**Kick-off: autonomous runway snow sweeper**

Airport winter services can't staff enough drivers for a convoy when snow falls at night. They want a self-steering combination of a 4x4 tractor, a plough, a broom and a blower. It repeats recorded routes, with one safety driver on board. We expect to build 40 a year.

**Work**
- An 8 m plough, a 6.3 m broom and an air jet of at least 100 m/s, all clearing to the left or the right.
- At least 4.8 m swept bare per pass, at up to 40 km/h, within 100 mm of the recorded line.
- Each metre or so of plough edge holds a 7.5 kN push. Beyond that it must ride over an 80 mm obstacle. It may not scar grooved pavement or inset lights.
- At least 200 mm under every raised tool when travelling.

**Limits**
- 28 t all-up, for the taxiway bridge.
- Through a 3.8 m high garage door.
- -25 to +35 °C, slush and de-icer. Controls are 24 V and IP65.
- Emergency stops in the cab and on both sides at the rear halt the whole combination, to PL d, ISO 13849-1.
- Daily engine checks are done from the ground.

**Fits to**
- A standard 309 kW tractor unit with a 2 in fifth wheel (ISO 337), its plate 1,480 mm above the pavement.
- Front tools on a size 5 plate, DIN 76060. Air couplings to ISO 1728.

**Money and shop**
Build cost should stay under €650,000, tractor included. We are a steel fabricator with a hydraulics bench. Our laser cuts steel up to 25 mm thick, and our press brake takes 2.5 m.

**Design reasoning**

**What the brief asks in forces**

Eight blade sections at 7.5 kN make a 60 kN push. At 40 km/h the tractor's 309 kW gives at most 309/11.1 = 28 kN at the wheels, so ploughing can use all of it.

**1. A second engine on the trailer**

Driving the broom and fan from the tractor would save an engine, but it has no power to spare at 40 km/h. The broom takes 2,000 N m at 750 rpm, or 157 kW. The fan takes 400 N m at 3,200 rpm, or 134 kW. A bought 315 kW diesel therefore rides at the rear. Hydraulic losses push the joint peak above 315 kW, so the controller shares the power out.

**2. Plough in front, broom under a beam, blower ahead of the trailer axle**

A front-mounted broom would put its 2.5 t and the plough's 2.4 t on one axle. Under a trailer beam, the broom's weight is shared by the fifth wheel and a single 12 t axle. The beam is 450 x 450 x 12 box section. With an estimated 45 kN on the hitch, 5.33 m from the broom's slewing axis, the moment is 240 kN m. Over 2.91 million mm³ that is 82 MPa against 355 in the plain tube. Shock, and fatigue at the welded joint there, are still to be worked out.

**3. One working angle, 32°, to either side**

A steeper angle throws better but narrows the lane, and past 40° the broom would sweep less than 4.8 m. At 32° the broom covers 6.3 x cos 32° = 5.34 m and the plough 6.78 m.
- Two 100/50 cylinders swing the plough. At full swing their levers are 196 and 96 mm, so the weaker direction gives 117.8 x 0.196 + 157.1 x 0.096 = 38 kN m at 200 bar.
- One 100/50 cylinder turns the broom on a 520 mm slewing ring. Its shortest lever, 171 mm, gives 20 kN m. It also turns the broom lengthwise.

**4. An edge that gives way in pieces**

A rigid 8 m blade would have to lift about 2 t to clear one light. Eight segments, four of 1,100 and four of 900 mm, each hang on two 225 mm links. Swinging from 20° to 52° lifts a segment 225 x (sin 52° - sin 20°) = 100 mm.

Springs hold it down. On each segment two springs, stretched 107 mm at 14 N/mm, pull 3.0 kN. With about 100 kg of segment an inner one trips near (3.0 x 0.75 + 0.98 x 0.94)/sin 20° = 9.3 kN, safely above 7.5. An outer one, of about 85 kg, trips near 9 kN. The edge is 30 mm polyurethane, because steel would scar the pavement.

The carrier is two 120 x 120 x 10 tubes. Beside the centre tongue, full push bends them with 58.8 kN m. Over 2 x 129,600 mm³ that is 227 MPa. The push comes in at the cutting edge, 565 mm below the middle of the two tubes, so it also twists each half of the carrier with 30 x 0.565 = 17 kN m. The swing brackets tie the tubes together, and further out each takes half of the twist, at 35 MPa in shear. Beside the tongue the swivel pins hold both tubes, so there the twist pushes the lower one back and the upper one forward, with 17/0.47 = 36 kN each. By the tubes' stiffness in bending and in twist, that builds up over about 280 mm. It bends them with another 36 x 0.28 = 10 kN m, or 78 MPa, and the lower tube stands at 227 + 78 = 305 MPa against 355. But a snow bank across the whole edge can load every segment to 9 kN, and the tube to 305 x 9/7.5 = 366 MPa. The carrier must be made stronger, and its welds need a fatigue sum. The centre plate, 180 x 20, could pass the twist of both halves to the pins alone. At the tubes' edges it would then bend with 12.7 kN m, or 117 MPa.

Walls of 6 mm would stand at 314 MPa from the bending alone. The thicker ones add about 180 kg. Hung ahead of the front axle, they load it by more than the weight they add, so its load with the plough raised must be checked against its rating.

**5. Tools that follow the ground**

Both tools lift on parallelograms, so they keep their attitude, and they float on castors at work. The plough rocks ±2° and the broom ±3° to follow cross-fall. A runway falls about 1.5% to each side of its crown. Tool and vehicle follow the same line, so they differ by at most 0.9° there, and the rest is for the vehicle's lean on its springs.

The plough's stops are this close for the sake of travel. Leaning on them, its raised end drops 4,000 x sin 2° = 140 mm. At 4° it would drop 279 mm, and clear less than 200. The broom's end drops 3,150 x sin 3° = 165 mm, which is too much.
- The plough's 80/45 lift cylinder raises at least 73 kN at the top of its stroke. Plough and packed snow weigh about 28 kN.
- The broom's two 90/45 cylinders lie almost flat between the arms. They still raise 47 kN against 27 kN with ice.

**6. A brush that wears**

Forty bristle cassettes slide into twenty T-slots of an extruded aluminium core, 380 mm in diameter. The core comes in two halves welded to a middle web. Each end has a 90 cc motor with a 3.5 to 1 gearbox. At 230 bar the pair gives 2 x 329 x 3.5 = 2,300 N m before losses. Cylinders and peaked levers draw the brush up to its hood as it wears.

**7. One fan, either side**

Two fans would double the drive. One 860 mm impeller feeds a flap that sends the air left or right. At 0.1 bar, cold air leaves at √(20,000/1.34) = 122 m/s before losses. The mouth is 132 x 584 mm, so that is 9.4 m³/s. The nozzles fold upright for travel and reach about 2,970 mm with the blower raised.

**8. A hood that opens at the sides**

Two shells swing out 45° on rear posts, which opens the engine bay on both sides to someone on the ground. Injection moulds can't be paid for by 40 pairs a year. Vacuum-formed ASA needs only a simple tool per side. The roof halves are hot-bent and bonded on, because side and roof together are too deep to form. ASA grows about 5 mm each way from the middle over ±30 K, so rubber pads join it to its steel frame.

**9. Stopping both vehicles**

A stop by data message alone could fail unseen. Two separately fused loops pass the cab button, the coiled stop line and both hood buttons in series. Each loop holds one force-guided relay in each vehicle's controller. The relays cut the valves and pumps, the tractor's drive and the rear engine, and they apply the brakes. A pulled cable is a stop.

**10. One pin joint for all the hydraulics**

The cost aim favours repetition. Every hydraulic cylinder and lift arm turns on a 40 mm pin of 42CrMo4: 83 pins, 55 bronze bushes and 108 equal lugs. The largest cylinder, 157 kN, shears its pin at 157,000/(2 x 1,257) = 62 MPa. Between its lugs the pin also bends, with 157,000 x 84/8 over 6,283 mm³, or 262 MPa; quenched and tempered, the steel yields at 650 or more.

**Bought parts**

Tractor, rear engine, pump splitter, pumps, motors, cylinders, slewing ring, trailer axle, castor wheels, crank jacks, satellite antenna and bristle cassettes.

**Making**
- Flat steel up to 25 mm is laser-cut. The 30 and 40 mm plates are plasma-cut.
- Beams, posts and carrier tubes are sawn hollow section.
- The broom's hood and spoiler are three 2,108 mm lengths each, to suit the 2.5 m brake.
- Pins and bushes are turned. Cutting strips are sawn and drilled.
- Most steel is painted after welding, with bores and threads masked.

**Lines**

Six coiled lines join the cab to the neck: two air, brake, lighting, data and stop. Hoses and cables run in clamps along the beam's left side, and hoses loop down to the broom with slack for its slewing.

**Assembly and service**
1. Weld the beam and rear frame, and bolt on the neck.
2. Fit the slewing ring, lift arms, tower and complete broom.
3. Fit axle, fan, power pack, tanks and controller.
4. Fit the blower box, nozzles and hood frame, then the shells.
5. Equip the tractor, hang the plough, couple up, bleed, set the castors and test every stop.

**Check against the brief**

| Target | Verdict |
|---|---|
| 8 m plough, 6.3 m broom, both sides | Met as nominal sizes; the plough's edge measures 7,994 mm |
| 4.8 m swept | Met, 5.34 m |
| 40 km/h in snow | To be tested |
| 100 mm from the line | To be tested |
| Jet of 100 m/s | To be tested; 122 before losses |
| 7.5 kN held | Met by the static sums at 7.5 kN: segments trip near 9 kN, and the carrier stands at 305 of 355 MPa. With 9 kN on every segment it would yield, so it must be strengthened, then tested |
| 80 mm obstacle | Met by the plough, whose edge lifts 100 mm, at its ends too; missed by the nozzle lips and the blower box's walls behind it, which hang at 70 mm. They must end above 80 mm or lift by themselves in time; neither is in the model yet |
| Pavement and lights unharmed | To be tested |
| 200 mm under raised tools | Missed by the broom. Level, they clear 350, 300 and 245 mm. Leaning on its stop, the plough clears 210 mm less what the tractor's front springs and tyres sink under it. That has to be worked out, and beyond 10 mm it calls for a higher lift. The broom clears only 135. It needs a lock that levels it as it lifts |
| 28 t | About 25 t estimated, to be weighed |
| 3.8 m door | Met, 3.35 m at the exhaust |
| -25 to +35 °C, slush and de-icer, 24 V, IP65 | To be tested, with the airport's de-icer on paint, aluminium core and seals; 24 V is to be shown in the circuit diagram |
| PL d | To be assessed |
| Engine checks from the ground | Missed; both sides open, but the deck is 1.26 m up and the cooler and batteries stand before the engine. Dipstick, oil filler and coolant gauge must come out to the deck's edge, to be tried from the ground |
| Interfaces | Met by the bought kingpin and couplings; the front plate's holes are to be checked against DIN 76060 |
| €650,000 | Not costed; a priced parts list has to show it. Served by the standard tractor, common pin joint, flat-cut steel and vacuum-formed hood |

An end segment caught at its tip turns the plough with 9 x 4.0 = 36 kN m before it trips. At their rated 200 bar the swivel cylinders hold 38 kN m, too little in hand over an estimate. Relief valves at 250 bar would make it 48, so that the segment gives way before the blade swings, but the cylinders' maker must first allow that pressure. Cylinders of 80/45 would let go at 29 kN m even at 250 bar. A third spring on the outer segments would hold them until 12 kN, or 48 kN m at the tip, and leave nothing in hand.

Still open: the beam's joint lies where its moment is highest. Unless the fatigue sum clears its welds, the joint must move.

A trade-off I accept:
- Changing cassettes means taking the brush out of its arms.

The model that follows still lacks the broom's levelling lock, the engine check points, the stronger plough carrier and a blower that clears 80 mm. All four hold up its release. The lock's place between tower and saddle has to be worked out, and how it lets go when the broom is lowered. The dipstick's length and the fall of the filler pipe past the batteries have to be worked out with the engine's maker.

design.py (build123d, millimetres) builds the pieces and their assembly, and ends with product, the parts list, where each made piece names the folder of its shop programs. Part 1 of 9:

FILE: design.py
"""Autonomous runway sweeper: a 4x4 tractor with an 8 m plough tows a 6.3 m broom and a blower.

x points forward from the front axle, y to the left, z up from the pavement.
"""
import math
from functools import cache

from build123d import *


def sin(angle):
    return math.sin(math.radians(angle))


def cos(angle):
    return math.cos(math.radians(angle))


def polar(radius, angle, centre=(0, 0)):
    return centre[0] + radius * cos(angle), centre[1] + radius * sin(angle)


def ring(count, radius, centre=(0, 0), start=0):
    return [polar(radius, start + 360 * k / count, centre) for k in range(count)]


def grid(us, vs):
    return [(u, v) for u in us for v in vs]


def row(count, pitch, centre=0):
    return [centre + (k - (count - 1) / 2) * pitch for k in range(count)]


def rectangle(us, vs, r=0):
    return [(us[0], vs[0], r), (us[1], vs[0], r), (us[1], vs[1], r), (us[0], vs[1], r)]


def both(half):
    """An outline that is symmetric about u = 0, from its half."""
    return [*half, *((-c[0], *c[1:]) for c in reversed(half) if c[0])]


def around(*circles):
    """The outline that runs anticlockwise round circles (u, v, radius); a negative radius is a hollow."""
    ways = [math.degrees(math.atan2(b[1] - a[1], b[0] - a[0]) - math.asin((b[2] - a[2]) / math.dist(a[:2], b[:2]))) for a, b in zip(circles, (*circles[1:], circles[0]))]
    corners = []
    for k, (u, v, r) in enumerate(circles):
        turn = (ways[k] - ways[k - 1]) % 360 - 360 * (r < 0)
        steps = 2 if r and abs(turn) > 150 else 1
        corners += [(*polar(r / cos(turn / steps / 2), ways[k - 1] - 90 + turn * (j + 0.5) / steps, (u, v)), abs(r)) for j in range(steps)]
    return corners


# Shared by all linkages: a 40 mm pin through two lugs and a bushed eye
PIN_D, PIN_PLAY, PIN_HEAD, PIN_THREAD, PIN_TIP, PIN_RELIEF = 40, 0.06, (54, 10), 30, 36, 6
EYE_W, EYE_R, EYE_PLAY = 40, 48, 1
BUSH_D, BUSH_PRESS, BUSH_PLAY = 50, 0.09, 0.12  # the bore closes by the press, and keeps 0.09 on its pin
LUG_T, LUG_REACH, LUG_BASE, LUG_HOLE = 20, 70, 110, 40.4
LUG_AT = (EYE_W + LUG_T) / 2 + EYE_PLAY
GRIP = 2 * LUG_AT + LUG_T
TONGUE_REACH, TONGUE_R, TONGUE_BASE = 65, 56, 280
BOSS_D, BOSS_R = 70, 52  # a turned bush seat, welded into a plate whose eye has that radius
LINK_Y, WIDE_LINK_Y, LINK_WAIST, TORSION_D = 260, 300, 70, 60
SHORT_LINK, LONG_LINK = 420, 1200
CLEAR = {3: 3.4, 6: 6.6, 8: 9, 10: 11, 12: 13.5, 16: 17.5, 20: 22, 24: 26}  # ISO 273 medium
PITCH = {3: 0.5, 6: 1, 8: 1.25, 10: 1.5, 12: 1.75, 16: 2, 20: 2.5, 22: 1.5, 24: 3, 30: 3.5}
HEX = {6: (10, 4), 8: (13, 5.3), 10: (16, 6.4), 12: (18, 7.5), 16: (24, 10), 20: (30, 12.5), 24: (36, 15)}  # ISO 4017: across flats, height
BEND_R = {2: 3, 3: 4, 4: 6, 6: 8}  # inside radius on the brake, by thickness
SIDES = (-1, 1)  # right, left
FORE, AFT, LEFT, RIGHT, UP, DOWN = (1, 0, 0), (-1, 0, 0), (0, 1, 0), (0, -1, 0), (0, 0, 1), (0, 0, -1)
CUT, KEEP = Mode.SUBTRACT, Mode.INTERSECT

# Tractor: a bought 4x4 chassis-cab
WHEELBASE, TYRE_R = 3800, 540
RIM_R, STUD_CIRCLE, HUB_BORE, DISC_T = 286, 335, 281, 14  # 22.5 in rim, ten M22 studs, ISO 4107
WIDE_W, WIDE_Y, WIDE_OFFSET = 385, 1050, 135  # 385/65 R22.5
TWIN_W, TWIN_Y, TWIN_OFFSET = 315, 913, 161  # 315/80 R22.5
CHASSIS_Y, CHASSIS_Z, CHASSIS_X = (335, 425), (850, 1130), (-4620, 1380)
KINGPIN_Y, STEER = 830, 38
TRACK_EYE, TRACK_Z = (-300, 760), 400
GEAR_X, PITMAN, DRAG_Z = 950, 370, 805
SHAFT_Z, TRANSFER_X, AXLE_RATIO = 600, -1800, 4.1
CAB_ROWS = [(480, -360, 1445, 1232), (893, -362, 1474, 1243), (1307, -362, 1484, 1246), (1720, -356, 1478, 1244), (2133, -335, 1450, 1232), (2547, -298, 1396, 1201), (2960, -250, 1335, 1160)]  # z, back, front, half width
CAB_WALL, CAB_CORNER, CAB_BOW, CAB_FLOOR, ROOF_Z = 40, 300, 70, 1500, 3185
WHEEL_ARCH = [(-360, CAB_FLOOR), (60, 1480, 700), (520, 1240, 420), (630, 910)]
DOOR_FRONT, BELT_Z, SCREEN_TOP, GRILLE_Z, GRILLE_Y = 1110, 2010, 2760, (1310, 1500), 880
SIDE_WINDOW = [(190, 2140, 30), (1075, 1850, 30), (1035, 2690, 90), (215, 2740, 60)]
DOOR = [(60, 1380), (60, 2200, 500), (130, 2920, 60), (800, 2860, 500), (1085, 2730, 120), (DOOR_FRONT - 10, 1300)]
CAB_QUARTER = Rot(0, 0, -45)  # x looks out through the right front corner
HEADLAMP = [(90, 880, 20), (405, 760, 12), (270, 1175, 20), (172, 1205, 8), (205, 1080), (75, 1105, 10)]
REFLECTORS = [(142, 1035), (152, 935), (250, 880)]
LIGHT_GUIDE = [(225, 1170), (275, 1020), (310, 915), (350, 810)]
NOSE_ROWS = [(490, 1400, 1195, 50), (600, 1468, 1250, 25), (720, 1490, 1258, 15), (1190, 1488, 1250, 55), (GRILLE_Z[0] - 1, 1462, 1238, 75)]  # z, front, half width, bow
ARCH_RIM = [(595, 915), (480, 1190, 380), (100, 1395, 700), (-270, 1395, 200), (-540, 1100, 400), (-595, 490), (-685, 490), (-665, 1150, 300), (-410, CAB_FLOOR, 60)]
PLATE_X, PLATE_BOLTS = 1500, grid((-330, -190, 190, 330), (790, 890))
BAR_X, BAR_Z, BAR_D, BAR_TOP = 1470, 2880, 60, 3165
BAR_PATH = [(780, -980, BAR_TOP), (1300, -980, BAR_TOP), (BAR_X, -850, BAR_Z), (BAR_X, 850, BAR_Z), (1300, 980, BAR_TOP), (780, 980, BAR_TOP)]
BAR_LAMPS, BAR_BEACON, BAR_AERIAL = (-400, -100, 400, 680), 100, -680
BAR_FOOT_BOLTS = grid((860,), (-1035, -925, 925, 1035))
ROOF_PAD_Z, ANTENNA_Z, ROOF_FALL, ROOF_BEACON, ANTENNA_X = 3125, 3170, 4.5, (1160, 850), 1190
ANTENNA_BOLTS = grid((620, 1020), (-380, 60))
ROOF_PLATE = ((390, ANTENNA_X + 100), (-590, 590))
FAIRING, FAIRING_Y, FAIRING_SLOPE = (420, 760, 128), (130, 560), 8  # its rear end, length and height
FLOOR_HOLE, ROOF_HOLE, STOP_LINE_HOLE = (800, 480), (550, 190), (300, 2050)  # for cables
CATWALK_X, CATWALK_Y, CATWALK_Z, CATWALK_EDGE = (-2950, -560), (-450, 1230), 1565, 95
CATWALK_POSTS = [grid((-2600, -900), (y,)) for y in (-380, 1060)]  # on the chassis and on the silencer
CATWALK_BOLTS = CATWALK_POSTS[0] + CATWALK_POSTS[1]
HITCH_X, HITCH_Z, HITCH_PIVOT_Z, HITCH_PITCH = -3770, 1480, 1360, 10
KINGPIN_D, KINGPIN_COLLAR, KINGPIN_FOOT = 50.8, 73, 71.4  # ISO 337
JAW_X, JAW_Y, JAW_Z, JAW_BOLT = (HITCH_X - 66, HITCH_X - 26), 80, (1413, 1443), (HITCH_X - 100, 1415)
ACROSS_CAB, CAB_NOSE = (-1400, 1400), (DOOR_FRONT + 5, 1700)
FRONT_PANEL = both([(900, 1590), (1400, 1900), (1400, BELT_Z)])
WINDSCREEN = [(DOOR_FRONT + 45, BELT_Z), (1700, BELT_Z), (1700, SCREEN_TOP), (DOOR_FRONT + 5, SCREEN_TOP)]
GRILLE = both([(GRILLE_Y, GRILLE_Z[0] - 1), (GRILLE_Y, GRILLE_Z[1], 70)])
CORNER_PANEL = [(-75, 835, 10), (485, 705, 25), (425, 1205, 110), (320, 1280, 150), (0, 1298, 30), (-60, 1235, 40)]
PITCH_STOP, HITCH_T = 330, 45
PITCH_STOP_Z = HITCH_PIVOT_Z + (HITCH_Z - HITCH_T - HITCH_PIVOT_Z - PITCH_STOP * sin(HITCH_PITCH)) / cos(HITCH_PITCH)

# Plough lift: a parallelogram on the size 5 vehicle plate (DIN 76060)
PLATE_T, MOUNT_T, HEAD_T = 25, 20, 30
MOUNT_X = PLATE_X + PLATE_T
MOUNT_BOLTS = grid((-345, 345), (710, 970))
LIFT_X, LIFT_Z, LIFT_DROOP, LIFT_RISE = MOUNT_X + MOUNT_T + LUG_REACH, (620, 1060), 22, 350
HEAD_X = LIFT_X + SHORT_LINK * cos(LIFT_DROOP)
HEAD_Z = [z - SHORT_LINK * sin(LIFT_DROOP) for z in LIFT_Z]
HEAD_SPAN = (HEAD_X + LUG_REACH, HEAD_X + LUG_REACH + HEAD_T)
TILT_PLAY = 0.5
HEAD_FRONT, GUIDE_T = HEAD_SPAN[1] + TILT_PLAY + LUG_T, GRIP - EYE_W - LUG_T - 2 * TILT_PLAY
TILT, TILT_AT, GUIDE_R, GUIDE_ANGLES, GUIDE_D = 2, (0, 500), 410, (72, 108), 90  # the pendulum lets the blade follow the cross-fall
GUIDES = [polar(GUIDE_R, angle, TILT_AT) for angle in GUIDE_ANGLES]
LIFT_CYLINDER, LIFT_SPREAD = (80, 45, 588, 385), 130  # bore, rod, closed length, stroke; its eyes lie outside the links'
LIFT_FLOAT = 10  # degrees below level pavement, for dips and worn strips
# Plough, in its own frame: u forward from the swivel pin, v along the blade
SWIVEL_X, SWIVEL = 2355, 32
PLOUGH = Pos(SWIVEL_X, 0, 0) * Rot(0, 0, SWIVEL)
SWIVEL_EAR, SWIVEL_Z, SWIVEL_V = (SWIVEL_X - 165, 110), 650, 1100
SWIVEL_CYLINDER = (100, 50, 910, 225)
CARRIER, CARRIER_Z, CARRIER_LENGTH = 120, (330, 800), 7800
CARRIER_U = (TONGUE_REACH, TONGUE_REACH + CARRIER)
CARRIER_MID = sum(CARRIER_U) / 2
INNER_W, OUTER_W, SEGMENT_GAP = 1100, 900, 6
SEGMENTS = [-3550, -2650, -1650, -550, 550, 1650, 2650, 3550]  # 8000 over all
INNER, OUTER = SEGMENTS[2:6], SEGMENTS[:2] + SEGMENTS[6:]
SKIN_T, ATTACK = 5, 50
SKIN_FOOT, SKIN_TOP = (630, 190), (620, 1160)
SKIN = [SKIN_FOOT, (*polar(180, 180 - ATTACK, SKIN_FOOT), 260), (460, 760, 1350), SKIN_TOP]
TOP_LEAN = math.degrees(math.atan2(SKIN_TOP[0] - SKIN[2][0], SKIN_TOP[1] - SKIN[2][1]))
FOOT_FACE = Plane((SKIN_FOOT[0], 0, SKIN_FOOT[1]), LEFT, (sin(ATTACK), 0, cos(ATTACK))).location  # x along the blade, y up its face
TOP_FACE = Plane((SKIN_TOP[0], 0, SKIN_TOP[1]), LEFT, (cos(TOP_LEAN), 0, -sin(TOP_LEAN))).location
FLARE, FLARE_RISE = 7, 58
STRIP_T, STRIP_SPAN, STRIP_BOLT_Y, STRIP_BOLTS = 30, (-210, 80), 45, 5
TOP_BOLT_Y, TOP_BOLTS = -28, 3
SWING, SWING_W, SWING_T, SWING_ANGLES = 225, 300, 6, (20, 52)  # 100 of override; an inner segment trips at 9.3 kN
SWING_U, SWING_Z, SWING_WEB, SWING_H, SWING_END = 217, (460, 930), 48, 80, 30
RIB_U = SWING_U + SWING * cos(SWING_ANGLES[0])
RIB_Z = [z + SWING * sin(SWING_ANGLES[0]) for z in SWING_Z]
RIB_T, RIB_BACK = 10, RIB_U - 40
RIB_V = (SWING_W + RIB_T) / 2 + 1
ROD_D, ROD_HEAD, ROD_THREAD, ROD_GRIP = 20, (30, 8), 36, 2 * RIB_V + RIB_T
SPRING_D, SPRING_WIRE, SPRING_COILS, SPRING_FREE = 66, 10, 40, 510
SPRING_HOOK = (ROD_D + SPRING_WIRE) / 2 + 0.1  # from the end of the spring to the middle of its rod
SPRING_LENGTH = math.dist((SWING_U, SWING_Z[0]), (RIB_U, RIB_Z[1])) + 2 * SPRING_HOOK
SPRING_SEATS = [(k, v + dv) for k, v in enumerate(SEGMENTS, 1) for dv in row(2, 200)]
DEFLECTOR_T, DEFLECTOR_R, COVER_W, COVER_T = 8, 322, 260, 4
DEFLECTOR_KNEE = polar(35, 90 - TOP_LEAN, SKIN_TOP)
DEFLECTOR_PEAK = polar(545, 30, DEFLECTOR_KNEE)
DEFLECTOR = [polar(570, -85, DEFLECTOR_PEAK), (*DEFLECTOR_PEAK, DEFLECTOR_R), (*DEFLECTOR_KNEE, 40), polar(-55, 90 - TOP_LEAN, SKIN_TOP)]
LIP_FACE = Plane((DEFLECTOR[0][0], 0, DEFLECTOR[0][1]), LEFT, (sin(85), 0, cos(85))).location
COVERS = [(2, -1), (3, 1), (4, 1), (6, -1), (7, 1)]  # segment, end
LAMP_RODS, MARKER_V = [(1, -3750), (3, -2090), (6, 2090), (8, 3750)], 3920
# A finishing strip behind each half of the blade: a cylinder swings it down, so that it trails on the pavement
WIPER_V, WIPER_LENGTH, WIPER_TUBE, WIPER_AT = 2005, 3890, 60, (255, 255)
WIPER_T, WIPER_FACE, WIPER_Z = 25, WIPER_AT[0] + WIPER_TUBE / 2, (80, WIPER_AT[1] + WIPER_TUBE / 2)
WIPER_HINGE, WIPER_HINGE_V = (CARRIER_MID, CARRIER_Z[0] - CARRIER / 2 - LUG_REACH), (850, 3200)
WIPER_BOLTS = [(v, WIPER_AT[1]) for v in row(4, 560)]
WIPER_FOOT, WIPER_EYE, WIPER_STRUT_V, WIPER_CYLINDER = (380, 900), (300, 430), 3850, (50, 30, 470, 160)
# Castors of plough and broom
CASTOR_R, CASTOR_W, CASTOR_TRAIL, CASTOR_SWING = 230, 125, 140, 90
CROWN_Z, STEM_D, HOUSING_D, HOUSING_Z = (530, 550), 59.6, 80, (655, 945)  # 100 of setting for worn strips and bristles
STEM_TOP, STEM_GROOVE, STEM_GROOVE_DEPTH, STOP_D = 840, (705, 820), 7, 30
STOP_R, KEEPER_Z = (HOUSING_D + STOP_D) / 2, STEM_GROOVE[1] - 6
AXLE_D, AXLE_HEAD, AXLE_THREAD = 30, (45, 10), 45
PLOUGH_CASTOR = (-100, 2650)
JACK, JACK_Z, JACK_LID, JACK_TRAVEL, JACK_LEAD, CRANK_R = 90, (755, 1130), 20, 100, 6, 105
JACK_U, JACK_FOOT = CARRIER_U[0] - JACK / 2 - PLOUGH_CASTOR[0], CROWN_Z[1] + 10  # ahead of the castor's stem
JACK_NUT = row(2, 50, JACK_Z[1] - JACK_LID - JACK_TRAVEL - 25)
VALVE_FEET = grid((-132, 132), (0,))
FOOT_SEAT = polar(SKIN_T, 180 - TOP_LEAN, polar(-64, 90 - TOP_LEAN, SKIN_TOP))
FOOT_REACH = 70
WASHER_D, WASHER_T = 34, 3  # spreads the bolt's load on the deflector
TOW_RING = [(0, -60, 0), (115, -60, 0), (115, 60, 0), (0, 60, 0)]
TOW_SEAT = (493, -110, 582)
HUB_LENGTH = 150
FORK_Y = HUB_LENGTH / 2 + 0.5 + 6

# Trailer neck and beam
POST, POST_HEAD, SHOE_T, POST_Z = 250, 300, 30, (2280, 2740)
NECK_Z, NECK_T, NECK_X, SLEW_X, LIFTING_EYE = 2465, 15, -5280, -9100, (-12835, 150)
BEAM, BEAM_Z, BEAM_X = 450, (2170, 2620), (-13230, SLEW_X - 5, SLEW_X + 5, -5330)  # two lengths meet on a diaphragm behind the slew gussets
BEAM_MID = sum(BEAM_Z) / 2
NECK_BOLTS = grid((-180, 180), row(4, 110, BEAM_MID))
CURTAIN_X, CURTAIN_W, CURTAIN_Z, HANGER_Y, HANGER = -5050, 2660, (290, 1700), 590, 80
CURTAIN_BOLTS = [(y, CURTAIN_Z[1] - 45) for y in row(12, 230)]
SOCKET_X, SOCKETS = HITCH_X + POST_HEAD / 2 + 20, [(y, POST_Z[1] + 75) for y in row(6, 105)]
HOOP = [(0, -120, 0), (0, -120, 360), (0, 120, 360), (0, 120, 0)]
CURTAIN_FACE = CURTAIN_X + HANGER / 2
LINE_Y, LINE_Z, CLAMP_X = BEAM / 2 + 38, row(6, 60, BEAM_MID + 5), [-12400, -11600, -10900, -10100, -8300, -7500, -6700, -5900]

# Broom, in its own frame: u forward from the slewing axis, v along the core
SLEW = 32
BROOM = Pos(SLEW_X, 0, 0) * Rot(0, 0, SLEW)
SEAT_Z, TABLE_Z = (BEAM_Z[0] - 25, BEAM_Z[0]), (1985, 2010)
RING_R, RING_Z = (130, 200, 260), 2065  # the slewing ring's bore, race and rim
SEAT_BOLTS, TABLE_BOLTS = ring(12, 236, start=15), ring(12, 168)
SLEW_CRANK, SLEW_PHASE, SLEW_Z = 560, -118, (TABLE_Z[1] + SEAT_Z[0]) / 2
CRANK_PIN = Rot(0, 0, SLEW_PHASE + 90) * Pos(0, -SLEW_CRANK, 0)  # x runs along its circle
SLEW_CYLINDER, SLEW_PORTS, ANCHOR = (100, 50, 1205, 1000), (130, 200), (-7400, -480)
ANCHOR_X, ANCHOR_Y, ANCHOR_Z = (ANCHOR[0] + LUG_REACH, ANCHOR[0] + LUG_REACH + 25), (-605, -380), (TABLE_Z[1] - 5, BEAM_Z[0] - 20)
BROOM_RISE, HANGER_U, HANGER_Z = 300, 740, (1555, 1785)
BROOM_DROOP = math.degrees(math.asin(BROOM_RISE / 2 / LONG_LINK))
TOWER_U = HANGER_U - LONG_LINK * cos(BROOM_DROOP)
TOWER_Z = [z - BROOM_RISE / 2 for z in HANGER_Z]
TOWER_T = 40  # tower plate and hanger plate
TOWER_BACK = TOWER_U - LUG_REACH - TOWER_T
BROOM_CYLINDER, BROOM_BARREL, BROOM_CYLINDER_V = (90, 45, 1160, 120), 560, 112  # a short barrel with a long rod
BROOM_VALVE_Z, TOWER_TOP = 1730, 1850
BROOM_FLOAT = 6  # degrees below level pavement, for dips and worn bristles
SPAR, SPAR_AT, ARM_V, ARM_T = 250, (-400, 1130), 3215, 20
SADDLE_Z = (SPAR_AT[1] + SPAR / 2, SPAR_AT[1] + SPAR / 2 + 25)
ROLL_U, ROLL_Z, ROLL, TOWER_V = (-400, -130), SADDLE_Z[1] + TONGUE_REACH, 3, 345
SPINE, SPINE_U = 150, -70
SPINE_TOP = ROLL_Z + LUG_REACH + SPINE
CORE, BRUSH_R, BRUSH_LENGTH, ROWS, TUFTS = (180, 585), 583, 6300, 20, 21
CORE_R, CORE_BORE, WEB_T, SLOT_R, SLOT_W = 190, 161, 8, (170, 182), (34, 18)
CORE_BOLTS = ring(8, 148, start=9)
DRIVE_D, KEY_W, KEY_TOP = 80, 22, 45.4  # DIN 6885
MOTOR_BOLTS = ring(8, 178)
# The brush hangs in two arms. As the bristles wear, a cylinder and a peaked lever at each end draw it up to the hood
ARM_MID = ARM_V + ARM_T / 2
ARM_PIVOT, ARM_EYE, BRUSH_SETTING = (-665, 1090), (70, 860), (-14, 18)  # stroke with new bristles: 2 degrees up and 3 down; the rest of it gives 7 for worn ones
LEVER_PIVOT, LEVER_PEAK, LEVER_TIP, SETTER_FOOT = (-160, 1290), (-70, 1490), (95, 1320), (-420, 1295)
SETTER, CLEVIS = (50, 30, 260, 85), 90
CHEEK_SPACERS, HUB_LINK = [(-715, 1200), (-540, 1215), (-330, 1195)], math.dist(LEVER_TIP, ARM_EYE)
MOTOR_PORT = (-215, 150)
SHROUD = [(SPAR_AT[0] + SPAR / 2, 1235), (360, 1235, 4), (620, 1045)]
SPOILER = [(625, 1022), (1080, 610, 4), (820, 410)]
SPOILER_V, SPOILER_HINGE, SPOILER_FOOT, SPOILER_EYE, SPOILER_STROKE = 1250, (675, 1060), (630, 1210), (970, 955), (-48, 4)  # 25 degrees up and 3 down
SHROUD_T, SHROUD_W, SHROUD_RIB_V = 3, 2108, 2250
LIP_ANGLE = math.degrees(math.atan2(SPOILER[1][1] - SPOILER[2][1], SPOILER[1][0] - SPOILER[2][0]))
SPOILER_LIP = Plane((SPOILER[2][0], 0, SPOILER[2][1]), LEFT, (sin(LIP_ANGLE), 0, -cos(LIP_ANGLE))).location
STRIPPER_BOLTS = [(v, 50) for v in row(3, 900)]
BROOM_CASTOR = (-590, 2250)
HANGER_FACE, HANGER_RIB_V = HANGER_U + LUG_REACH, 200
HOSE_EYES = [(u, SADDLE_Z[0] + 95) for u in (-440, -360)]
HUB_D, HUB_L = 140, 80
TWIN_WHEEL_Y = 10.5 + HUB_LENGTH / 2
TWIN_NUT_Y = TWIN_WHEEL_Y + HUB_LENGTH / 2 + 0.5

# Rear frame
AXLE_X, RAIL_X, RAIL_Y, RAIL_Z = -14100, (-16200, -13222), (200, 400), (950, 1250)
FRAME_FRONT, DECK_T, DECK_Y = RAIL_X[1] + 12, 12, 1267
DECK = RAIL_Z[1] + DECK_T
GOOSE_T, OUTRIGGER_X = 15, (-16130, -14950, FRAME_FRONT - 50)
SPRING_X, SPRING_Y, PAD_Z = (AXLE_X - 550, AXLE_X + 550), 560, (RAIL_Z[0] - 25, RAIL_Z[0])
PAD_BOLTS = grid((-65, 65), (-75, 75))
GUARD_Y, GUARD_BOLTS = (760, DECK_Y), grid((AXLE_X - 500, AXLE_X + 500), (DECK_Y - 25,))
GUARD = [(750, 640), (750, RAIL_Z[1] - 120, BEND_R[3]), (630, RAIL_Z[1], BEND_R[3])]  # the front half
CHOCK, CHOCK_FACE, CHOCKS = (380, 160, 190), OUTRIGGER_X[1] + 30, [(-1165, 715), (-985, 530)]  # DIN 76051 size 46; y and z of their heels
STEP_Z = (770, 965)
# Power pack
CRANK_Z, BELL_X, SPLITTER_X, PUMP_Y = 1720, -14870, -14660, 430
ENGINE_FEET, ENGINE_FOOT_Z = grid((-15750, -15100), (-520, 520)), DECK + 90
BELL_BOLTS, PUMP_BOLTS = ring(6, 280, (0, CRANK_Z), 30)[1::3] + ring(4, 280, (0, CRANK_Z), 45), grid((-81, 81), (-81, 81))  # SAE 1, SAE D
TANK_AT, TANK, TANK_TOP = (-13770, 905), (880, 530), 2520
FILLER, FILLER_D, DIP_Z = (250, 170), 80, (DECK + 70, TANK_TOP + 50)
FUEL_PIPE, FUEL_PIPES = (16, 2), [(-330, 100), (150, 100)]  # suction behind the baffle, return before it
OIL_PIPE, OIL_PIPES = (60.3, 3.2), [(-330, -150), (-330, 0), (120, 100)]
TANK_BOLTS = grid((-468, 468), (-160, 160))
COOLER_BOLTS, FILTER_BOLTS = grid((-15800, -15150), (-1150, -900)), grid((-15750, -15250), (1150,))
BATTERIES, BATTERY_BOLTS = [(-15500, y) for y in (700, 940)], grid((-280, 280), (0,))
UREA_AT, UREA_BOLTS = (-14560, -950), grid((-200, 200), (0,))
RECEIVERS, RECEIVER_BOLTS = [(-15550, s * 760) for s in SIDES], grid((-300, 300), (0,))
REAR_VALVE = Pos(-14500, 900, DECK) * Rot(0, 0, 90)
BOX, BOX_POCKET, BOX_FLOOR, BOX_R, FOOT_THREAD, LID_THREAD = (230, 160, 56), (186, 140), 12, 12, 19, 20
BOARD_Z, BOARD_SIZE = BOX_FLOOR + 6, (170, 110)
BOX_FEET, LID_SCREWS, BOARD_HOLES, GLANDS, GLAND_Z, GLAND_PITCH = grid((-104, 104), (0,)), grid((-104, 104), (-62, 62)), grid((-80, 80), (-50, 50)), row(4, 44), 38, 1.5
TRACTOR_BOX, TRAILER_BOX = (-1120, 840), (-14420, 575)
# Blower
FAN, FAN_Y, FAN_T, IMPELLER_D, INLET_D, BLADES = (-13750, 2080), 140, 8, 860, 500, 10
TONGUE_TIP, SPOUT_X, SPOUT_Z, DUCT_Z = -13400, (-13050, -12700), 1150, (1460, 1760)
SCROLL = [(SPOUT_X[0], SPOUT_Z), (SPOUT_X[0], DUCT_Z[0], 60), (-14320, DUCT_Z[0], 590), (-14320, 2600, 530), (-13268, 2600, 480), (-13268, 1900, 300), (TONGUE_TIP, DUCT_Z[1] + 6)]
ELBOW = [(TONGUE_TIP, DUCT_Z[1]), (SPOUT_X[1], DUCT_Z[1], 300), (SPOUT_X[1], SPOUT_Z)]
FAN_COVER_BOLTS, FAN_MOTOR_BOLTS, FAN_BOSSES = ring(8, 458, FAN, 22.5), ring(4, 125, start=45), [(-13250, 1620), (-14130, 1690)]
# Diverter and nozzles
NOZZLE_RISE, NOZZLE_X, NOZZLE_Z = 200, -13650, (510, 770)
DUCT_PIN_X = NOZZLE_X + math.sqrt(SHORT_LINK**2 - (NOZZLE_RISE / 2) ** 2)
DUCT_PIN_Z = [z - NOZZLE_RISE / 2 for z in NOZZLE_Z]
DUCT_X, DUCT_T = (DUCT_PIN_X + LUG_REACH, -12580), 15
DUCT_MID, DUCT_W = sum(DUCT_X) / 2, DUCT_X[1] - DUCT_X[0]
SKIRT_Z, FLOOR_Z, SHOULDER_Z, THROAT_Z, THROAT_Y, DUCT_Y = 70, 210, 520, 1224, 350, 770
SHOULDER_T, SHOULDER_R = 12, 100
FLAP_Z, FLAP_T, FLAP_SWING = 240, 6, 32
FLAP_SHAFT, FLAP_KEY, FLAP_KEY_TOP, FLAP_HUB = 25, 8, 15.8, 50  # DIN 6885
FOLD, NOZZLE_Y, FOLD_X = (715, SHOULDER_Z + LUG_REACH), (DUCT_Y + 2, 2910), 180  # hinged so low that a folded nozzle clears the eave when the blower is raised
NOZZLE_ROOF, NOZZLE_KNEE, MOUTH_Y = 660, 1120, (2400, 2500)
NOZZLE = [(2680, SKIRT_Z, 60), (NOZZLE_Y[1], 330, 150), (2840, NOZZLE_ROOF, 250), (NOZZLE_KNEE, NOZZLE_ROOF, 60), (NOZZLE_Y[0], SHOULDER_Z)]
RAMP = math.degrees(math.atan2(NOZZLE_ROOF - SHOULDER_Z, NOZZLE_KNEE - NOZZLE_Y[0]))
BAND_T, BAND_Z, BAND_RIVET_Z, BAND_Y = 8, (45, 205), 180, (NOZZLE_Y[0] + 2, 2740)  # the rubber skirts
NOZZLE_RIVETS, DUCT_BOLTS = grid(row(5, 440, sum(BAND_Y) / 2), (BAND_RIVET_Z,)), grid(row(4, 470), (BAND_RIVET_Z - 30,))
HATCH_Z, HATCH = 640, (400, 240)
HATCH_BOLTS = grid(row(2, HATCH[0] - 50), row(2, HATCH[1] - 50, HATCH_Z))
FOLD_FOOT, FOLD_TOP = (THROAT_Y + LUG_REACH, 830), (1800, NOZZLE_ROOF + LUG_REACH)
NOZZLE_CYLINDER, FOLD_CYLINDER = (63, 36, 430, 125), (50, 30, 850, 545)
COLLAR_BOLTS = grid((-13120, -12640), (-200, 200))
COLLAR, THROAT = rectangle((DUCT_X[0] + 25, DUCT_X[1] - 25), row(2, 480), 20), rectangle((SPOUT_X[0] - 58, SPOUT_X[1] + 25), row(2, 2 * FAN_Y + 40), 10)
# Hood: two shells, each a side and half the roof, that swing out about the rear posts
HOOD_Y, HOOD_Z, HOOD_TOP, HOOD_FRONT, EAVE_Z = 1270, 1285, 3070, -12380, 2835
HOOD_T, HOOD_DEPTH, HOOD_DRAFT, HOOD_CORNER, HOOD_EDGE = 4, 110, 3, 80, 50  # a 5 mm sheet, thinned in forming
HOOD_BACK, HOOD_LEAN, ROOF_EDGE, SEAM_Y, SEAM_GAP, BOND_LINE = -16290, 5.7, 95, 90, 9, 0.15
BACK_WALL = Pos(HOOD_BACK, 0, HOOD_Z) * Rot(0, HOOD_LEAN, 0)
BACK_HEIGHT, ROOF_KNEE, FASCIA_Z = 1520, -13520, 2960
ROOF_TAIL = polar(BACK_HEIGHT + 110, 90 - HOOD_LEAN, (HOOD_BACK, HOOD_Z))
ROOF_SLOPE = math.degrees(math.atan2(HOOD_TOP - ROOF_TAIL[1], ROOF_KNEE - ROOF_TAIL[0]))
ROOF_LINE = [polar(-100, 90 - HOOD_LEAN, ROOF_TAIL), (*ROOF_TAIL, ROOF_EDGE), (ROOF_KNEE, HOOD_TOP, 4000), (HOOD_FRONT, HOOD_TOP, ROOF_EDGE), (HOOD_FRONT, FASCIA_Z)]
REAR_ROOF = Pos(ROOF_TAIL[0], 0, ROOF_TAIL[1]) * Rot(0, -ROOF_SLOPE, 0)  # x runs up its slope
WINDOW = ((-15920, -15020), (1870, 2650))
DISH_DEPTH, DISH_SLOPE, DISH_R = 16, 26, 66
DISH = [(-14950, 2170, 70), (-14200, 2340, 3500), (-13290, 2380, 70), (-13290, 2625, 70), (-14000, 2610, 5000), (-14950, 2510, 70)]
# Its frames, hinges, latches and stays
STRUT, BOW_Z, FRONT_POST = 50, 2740, (FRAME_FRONT - 25, 1125)
PIVOT, PIVOT_Z, HINGE_POST, SHELL_SWING = (-16065, 1000), (1440, 2620), 120, 45
FOOT_T, HINGE_FEET, POST_FEET = 15, grid((-40, 40), (-95, 95)), grid((0,), (-55, 55))
HINGE_Y = PIVOT[1] - LUG_REACH - HINGE_POST / 2
HOOD_BOLTS = [(PIVOT[0] + x, HINGE_Y + y) for x, y in HINGE_FEET] + [(FRONT_POST[0] + x, FRONT_POST[1] + y) for x, y in POST_FEET]
SHELL_BAR, PAD_T = 40, 20
SHELL_Y, SHELL_Z, STILE_X = HOOD_Y - HOOD_T - PAD_T - SHELL_BAR / 2, (1360, BOW_Z + 18), (-16000, -14250, -13340)
ROOF_BAR_Y, ROOF_PADS, SIDE_PADS = (180, SHELL_Y - SHELL_BAR / 2), (260, 1020), (1550, 2050, 2720)
LATCH = (STILE_X[2], 1775)
GAS_FOOT, GAS_TOP, GAS_Z = (45, -500), (450, 181), BOW_Z - PAD_T - 9  # from the pivot
GAS_CLOSED, GAS_OPEN = math.dist(GAS_FOOT, GAS_TOP), (Vector(GAS_TOP).rotate(Axis.Z, SHELL_SWING) - Vector(GAS_FOOT)).length
STOP_BUTTON, EXHAUST_X, EXHAUST_D, HOOD_BEACONS, HOOD_BEACON_Y = (-14080, 1470), -14110, 114.3, (-15830, -13840), -700
EXHAUST, EXHAUST_R = [(0, 0, 2860), (0, 0, 3290), (0, 270, 3290)], 190
OUTLET, OUTLET_Z, OUTLET_GAP = (230, 150), HOOD_TOP + 15, 12  # the engine's insulated outlet stands free in the roof
BAY_Y, BAY_BOLTS = 620, [(760, 1200), (1120, 1200), (FRONT_POST[1], 2000), (FRONT_POST[1], 2650)]
GOOSE_CURVE = [(-11700, BEAM_Z[0]), (-12330, 1990, 700), (-12620, 1480)]
GOOSE_Y, GOOSE_SHOULDER, GOOSE_BACK = 330, 2070, -13140  # the box round the gooseneck's front
GOOSE_BRACE = Pos(-13030, 0, 1520) * Rot(0, -62, 0)  # x runs up along it
FAN_FACE = -FAN_Y - FAN_T - 12
FAN_HUB_Z = -20 - HUB_L
BLADE_Y = (-115, -5)
NOZZLE_FACE = NOZZLE_X - LUG_REACH
DUCT_INSIDE = (DUCT_X[0] + DUCT_T, DUCT_X[1] - DUCT_T)
ACTUATOR_BOLTS = grid((-75, 75), (FLAP_Z,))
FLAP_X = (DUCT_INSIDE[0] + 1, DUCT_INSIDE[1] - 1)
FLAP_LENGTH = (THROAT_Y - SHOULDER_T - FLAP_T / 2 * cos(FLAP_SWING)) / sin(FLAP_SWING)
EXHAUST_BOLTS = [(EXHAUST_X + x, 0) for x in (-95, 95)]
LATCH_GRIP = HOOD_T + PAD_T + SHELL_BAR
LATCH_CASE, LATCH_CAM, CAM_T = LATCH_GRIP + 9, LATCH_GRIP + 11, 6
BEACON_STEM = 80


# ---------------------------------------------------------------- features
# An axis "x" takes outlines in (y, z), "y" in (x, z) and "z" in (x, y). A corner is (u, v) or (u, v, radius).


def wire(points, radii, closed):
    """Straights from point to point, with a tangent arc at each corner that has a radius."""
    turns = []
    for k, (p, r) in enumerate(zip(points, radii)):
        if not r or not closed and k in (0, len(points) - 1):
            turns.append((p, None, p))
            continue
        a, b = (points[k - 1] - p).normalized(), (points[(k + 1) % len(points)] - p).normalized()
        half = a.get_angle(b) / 2
        reach = r * cos(half) / sin(half)
        turns.append((p + a * reach, p + (a + b).normalized() * (r / sin(half) - r), p + b * reach))
    edges = []
    for k, (start, middle, end) in enumerate(turns):
        if middle is not None:
            edges.append(Edge.make_three_point_arc(start, middle, end))
        if closed or k < len(turns) - 1:
            onward = turns[(k + 1) % len(turns)][0]
            if (onward - end).length > 1e-4:
                edges.append(Edge.make_line(end, onward))
    return Wire(edges)


def contour(corners):
    return wire([Vector(c[0], c[1]) for c in corners], [c[2] if len(c) > 2 else 0 for c in corners], True)


def station(axis, span):
    """The sketch plane from which an extrusion covers the span."""
    return Plane.XZ.offset(-max(span)) if axis == "y" else {"x": Plane.YZ, "z": Plane.XY}[axis].offset(min(span))


def prism(axis, span, wires, mode, at):
    plane = Plane(at * station(axis, span).location)
    extrude([plane * Face(w) for w in wires], abs(span[1] - span[0]), dir=plane.z_dir, mode=mode)


def slab(axis, span, *outlines, mode=Mode.ADD, at=Location()):
    prism(axis, span, [contour(o) for o in outlines], mode, at)


def rods(axis, span, d, spots=((0, 0),), mode=Mode.ADD, at=Location()):
    prism(axis, span, [Wire.make_circle(d / 2, Plane((u, v, 0))) for u, v in spots], mode, at)


def holes(axis, span, d, spots=((0, 0),), at=Location()):
    rods(axis, span, d, spots, CUT, at)


def block(xs, ys, zs, r=0, mode=Mode.ADD):
    """A box, with all its edges rounded by r."""
    solid = Solid.make_box(*(abs(s[1] - s[0]) for s in (xs, ys, zs)), Plane((min(xs), min(ys), min(zs))))
    add(solid.fillet(r, solid.edges()) if r else solid, mode=mode)


def section(axis, span, w, h, wall, centre=(0, 0)):
    """A length of hollow section, EN 10219."""
    for inset, r, mode in ((0, 2 * wall, Mode.ADD), (wall, wall, CUT)):
        slab(axis, span, rectangle(row(2, w - 2 * inset, centre[0]), row(2, h - 2 * inset, centre[1]), r), mode=mode)


def turned(axis, profile, centre=(0, 0), mode=Mode.ADD):
    """Revolves a profile of (radius, place along the axis)."""
    u, v = centre
    origin, out, along = {"x": ((0, u, v), LEFT, FORE), "y": ((u, 0, v), FORE, LEFT), "z": ((u, v, 0), FORE, UP)}[axis]
    revolve(Plane(origin, out, Vector(out).cross(Vector(along))) * Face(contour(profile)), Axis(origin, along), mode=mode)


def shifted(path, by, t=0):
    """The path moved to its left. Its radii are the inside ones of a sheet that lies between 0 and t to the left."""
    ways = [(Vector(b[0], b[1]) - Vector(a[0], a[1])).normalized() for a, b in zip(path, path[1:])]
    out = []
    for corner, a, b in zip(path, [ways[0], *ways], [*ways, ways[-1]]):
        mitre = Vector(-a.Y - b.Y, a.X + b.X) * (by / (1 + a.dot(b)))
        r = corner[2] + (t - by if a.cross(b).Z > 0 else by) if len(corner) > 2 else 0
        out.append((corner[0] + mitre.X, corner[1] + mitre.Y, r))
    return out


def folded(axis, span, t, path, mode=Mode.ADD, at=Location()):
    """Bent or rolled sheet, which lies to the left of the path."""
    slab(axis, span, shifted(path, 0, t) + shifted(path, t, t)[::-1], mode=mode, at=at)


def pipe(points, d, radius, wall=0):
    """Bent rod or tube."""
    points = [Vector(p) for p in points]
    start = Plane(points[0], z_dir=points[1] - points[0])
    bore = [Wire.make_circle(d / 2 - wall, start)] if wall else []
    sweep(Face(Wire.make_circle(d / 2, start), bore), wire(points, [radius] * len(points), False))


def mirrored(piece):
    return mirror(piece, Plane.XZ)


# ---------------------------------------------------------------- places


def aim(point, way):
    """The place of a screw or nut whose head looks that way."""
    return Plane(point, z_dir=way).location


def eye(point, axis, away):
    """The place of a pin joint: z along the pin, x away from the face that its lugs stand on."""
    return Plane(point, away, axis).location


def lugs(*eyes):
    return [e * Pos(0, 0, s * LUG_AT) for e in eyes for s in SIDES]


def pins(*eyes):
    return [e * Pos(0, 0, GRIP / 2) for e in eyes]


def pin_nuts(*eyes):
    return [e * Pos(0, 0, -GRIP / 2) * Rot(180, 0, 0) for e in eyes]


def between(a, b, share=0):
    """The place of a link or cylinder from eye a to eye b, that share of the way along."""
    return Plane(a.position + (b.position - a.position) * share, b.position - a.position, Plane(a).z_dir).location


def link_eyes(frame, x, z, away, y=LINK_Y):
    """The right and the left eye at one end of a pair of links."""
    return [frame * eye((x, s * y, z), (0, s, 0), away) for s in SIDES]


def end_eyes(frame, point, v, outward=1):
    """A right and a left eye across a tool, with the pins' heads outward or inward."""
    return [frame * eye((point[0], s * v, point[1]), (0, s * outward, 0), DOWN) for s in SIDES]


# ---------------------------------------------------------------- standard parts
# Bolts are grade 8.8. Each screw and stud that goes into a tapped hole is set with threadlocker.


def hexagon(flats, centre=(0, 0)):
    return ring(6, flats / 2 / cos(30), centre)


@cache
def bolt(d, length):
    flats, height = HEX[d]
    with BuildPart() as p:
        slab("z", (0, height), hexagon(flats))
        turned("z", [(0, -length), (d / 2 - 0.6, -length), (d / 2, 0.6 - length), (d / 2, 0), (0, 0)])
    return p.part


@cache
def button_screw(d, length):
    head, height, key = {3: (5.6, 2.4, 2), 8: (14, 4.4, 5), 10: (17.5, 5.5, 6)}[d]
    with BuildPart() as p:
        turned("z", [(0, -length), (d / 2, -length), (d / 2, 0), (head / 2, 0), (head / 2, height * 0.3), (head / 4, height), (0, height)])
        slab("z", (height / 2, height), hexagon(key), mode=CUT)
    return p.part


@cache
def nut(d, flats, height, collar=0):
    with BuildPart() as p:
        slab("z", (0, height), hexagon(flats))
        if collar:
            rods("z", (height, height + collar), flats - 2)
        holes("z", (0, height + collar), d)
    return p.part


def shoulder_screw(d, length):
    """ISO 7379."""
    thread, reach, head, height, key = {10: (8, 13, 16, 7, 5), 16: (12, 18, 24, 11, 8), 20: (16, 22, 30, 14, 10)}[d]
    with BuildPart() as p:
        turned("z", [(0, -length - reach), (thread / 2, -length - reach), (thread / 2, -length), (d / 2 - 0.02, -length), (d / 2 - 0.02, 0), (head / 2, 0), (head / 2, height), (0, height)])
        slab("z", (height / 2, height), hexagon(key), mode=CUT)
    return p.part


def cylinder_barrel(bore, rod, closed, stroke, side_ports=()):
    """A double-acting cylinder along x from its foot eye, with a port at each end, or with both at its side and a pipe to the gland."""
    outside, gland = bore / 2 + 8, closed - 52
    with BuildPart() as p:
        slab("z", row(2, EYE_W), [(-44, -44, 43), (44, -44, 20), (64, -25), (64, 25), (44, 44, 20), (-44, 44, 43)])
        holes("z", row(2, EYE_W), PIN_D + 0.05)
        turned("x", [(0, 62), (outside - 6, 62), (outside, 68), (outside, gland - 3), (outside - 3, gland), (rod / 2 + 0.05, gland), (rod / 2 + 0.05, 102 + stroke), (bore / 2, 102 + stroke), (bore / 2, 72), (0, 72)])
        if side_ports:
            rods("y", (outside - 5, outside + 32), 26, grid((*side_ports, gland - 25), (0,)))
            rods("x", (side_ports[1], gland - 25), 16, [(outside + 18, 0)])
        else:
            rods("z", (outside - 5, outside + 14), 26, [(90, 0), (gland - 25, 0)])
    return p.part


def cylinder_rod(bore, rod, closed, stroke):
    with BuildPart() as p:
        rods("z", row(2, EYE_W), 88)
        holes("z", row(2, EYE_W), PIN_D + 0.05)
        turned("x", [(0, -35), (17, -35), (17, -49), (rod / 2, -51), (rod / 2, 102 - closed), (bore / 2 - 0.05, 102 - closed), (bore / 2 - 0.05, 72 - closed), (0, 72 - closed)])
    return p.part


def clevis_rod(bore, rod, closed, stroke):
    """Its fork reaches further than a plain eye, by CLEVIS."""
    root, piston = -CLEVIS - 45, 72 - closed - CLEVIS
    with BuildPart() as p:
        slab("z", row(2, GRIP), around((0, 0, 38), (root, 22, 0), (root, -22, 0)))
        block((root + 20, 50), (-50, 50), row(2, EYE_W + 2 * EYE_PLAY), mode=CUT)
        holes("z", row(2, GRIP), PIN_D + 0.05)
        turned("x", [(0, root), (rod / 2, root), (rod / 2, piston + 30), (bore / 2 - 0.05, piston + 30), (bore / 2 - 0.05, piston), (0, piston)])
    return p.part


# ---------------------------------------------------------------- linkage pieces


@cache
def make_lug():
    with BuildPart() as p:
        slab("z", row(2, LUG_T), [(-LUG_REACH, -LUG_BASE / 2), (EYE_R, -EYE_R + 3, EYE_R - 3), (EYE_R, EYE_R - 3, EYE_R - 3), (-LUG_REACH, LUG_BASE / 2)])
        holes("z", row(2, LUG_T), LUG_HOLE)
    return p.part


@cache
def make_pin():
    """Hardened on its running length. Its lock nut is drawn up to 100 N m only, so that the lugs leave the eye free."""
    shank, tip, r, t = GRIP - 1, GRIP + PIN_TIP, (PIN_D - PIN_PLAY) / 2, PIN_THREAD / 2
    rim, head = PIN_HEAD[0] / 2, PIN_HEAD[1]
    with BuildPart() as p:
        turned("z", [(0, head), (rim - 1, head), (rim, head - 1), (rim, 0), (r, 0), (r, 1 - shank), (r - 1, -shank), (t - 2.5, -shank), (t - 2.5, -shank - PIN_RELIEF), (t, -shank - PIN_RELIEF), (t, 2.5 - tip), (t - 2.5, -tip), (0, -tip)])
    return p.part


@cache
def make_bush():
    inner, outer, end = (PIN_D + BUSH_PLAY) / 2, (BUSH_D + BUSH_PRESS) / 2, EYE_W / 2
    with BuildPart() as p:
        turned("z", [(inner, -end), (outer - 1, -end), (outer, 1 - end), (outer, end - 1), (outer - 1, end), (inner + 0.5, end), (inner, end - 0.5)])
    return p.part

@cache
def make_boss():
    inner, outer, end = BUSH_D / 2, BOSS_D / 2, EYE_W / 2
    with BuildPart() as p:
        turned("z", [(inner + 1, -end), (outer - 1, -end), (outer, 1 - end), (outer, end - 1), (outer - 1, end), (inner + 1, end), (inner, end - 1), (inner, 1 - end)])
    return p.part


def boss_holes(*spots):
    holes("y", row(2, LUG_T), BOSS_D + 0.4, spots)


def pin_holes(*spots):
    holes("y", row(2, LUG_T), LUG_HOLE, spots)


@cache
def make_short_link():
    with BuildPart() as p:
        slab("z", row(2, EYE_W), rectangle((0, SHORT_LINK), row(2, LINK_WAIST)))
        slab("z", row(2, EYE_W), *(rectangle(row(2, 2 * EYE_R, x), row(2, 2 * EYE_R - 6), EYE_R - 10) for x in (0, SHORT_LINK)))
        fillet([e for e in p.edges().filter_by(Axis.Z) if abs(abs(e.center().Y) - LINK_WAIST / 2) < 0.1], 40)
        holes("z", row(2, EYE_W), BUSH_D, [(0, 0), (SHORT_LINK, 0)])
    return p.part


def torsion_tube(length):
    with BuildPart() as p:
        rods("y", row(2, length), TORSION_D)
        holes("y", row(2, length), TORSION_D - 16)
    return p.part


@cache
def make_torsion_tube():
    return torsion_tube(2 * LINK_Y - EYE_W)


@cache
def make_wide_torsion_tube():
    return torsion_tube(2 * WIDE_LINK_Y - LUG_T)


@cache
def make_tongue():
    with BuildPart() as p:
        slab("z", row(2, EYE_W), [(-TONGUE_REACH, -TONGUE_BASE / 2), (15 - TONGUE_REACH, -TONGUE_BASE / 2), (TONGUE_R * 1.6, 0, TONGUE_R), (15 - TONGUE_REACH, TONGUE_BASE / 2), (-TONGUE_REACH, TONGUE_BASE / 2)])
        holes("z", row(2, EYE_W), BUSH_D)
    return p.part


# ---------------------------------------------------------------- tractor, bought complete


def tyre(width, blocks):
    half = width / 2
    grooves = [c for y in row(4, width / 5.5) for c in ((TYRE_R, y - 6), (TYRE_R - 14, y - 6), (TYRE_R - 14, y + 6), (TYRE_R, y + 6))]
    with BuildPart() as p:
        turned("y", [(RIM_R, 42 - half), (RIM_R + 16, 42 - half), (RIM_R + 75, -half), (TYRE_R - 60, -half), (TYRE_R - 12, 11 - half), (TYRE_R, 28 - half), *grooves, (TYRE_R, half - 28), (TYRE_R - 12, half - 11), (TYRE_R - 60, half), (RIM_R + 70, half, 120), (RIM_R + 16, half - 42), (RIM_R, half - 42)])
        for span in ((-half, 62 - half), (half - 62, half)) if blocks else ():
            slab("y", span, *([polar(r, 360 * (k + 0.5) / blocks + a) for r, a in ((TYRE_R - 20, -0.8), (TYRE_R + 5, -1), (TYRE_R + 5, 1), (TYRE_R - 20, 0.8))] for k in range(blocks)), mode=CUT)
    return p.part


def rim(width, offset):
    """The disc's mounting face lies at y = offset."""
    seat, face = width / 2 - 42, offset + DISC_T
    with BuildPart() as p:
        turned("y", [(RIM_R + 14, -seat - 14), (RIM_R + 14, -seat), (RIM_R, -seat), (RIM_R, seat), (RIM_R + 14, seat), (RIM_R + 14, seat + 14), (RIM_R - 2, seat + 14), (RIM_R - 8, seat + 8), (RIM_R - 14, 45), (RIM_R - 26, 45), (215, face), (HUB_BORE / 2, face), (HUB_BORE / 2, offset), (205, offset), (RIM_R - 36, 30), (RIM_R - 14, 20), (RIM_R - 8, -seat - 14)])
        holes("y", (offset, face), 26, ring(10, STUD_CIRCLE / 2))
        holes("y", (60, face), 34, ring(10, 233, start=18))
    return p.part


@cache
def make_front_tyre():
    return tyre(WIDE_W, 0)


@cache
def make_front_rim():
    return rim(WIDE_W, WIDE_OFFSET)


@cache
def make_rear_tyre():
    return tyre(TWIN_W, 36)


@cache
def make_twin_rim():
    with BuildPart() as p:
        add([twin * rim(TWIN_W, TWIN_OFFSET) for twin in TWINS])
    return p.part
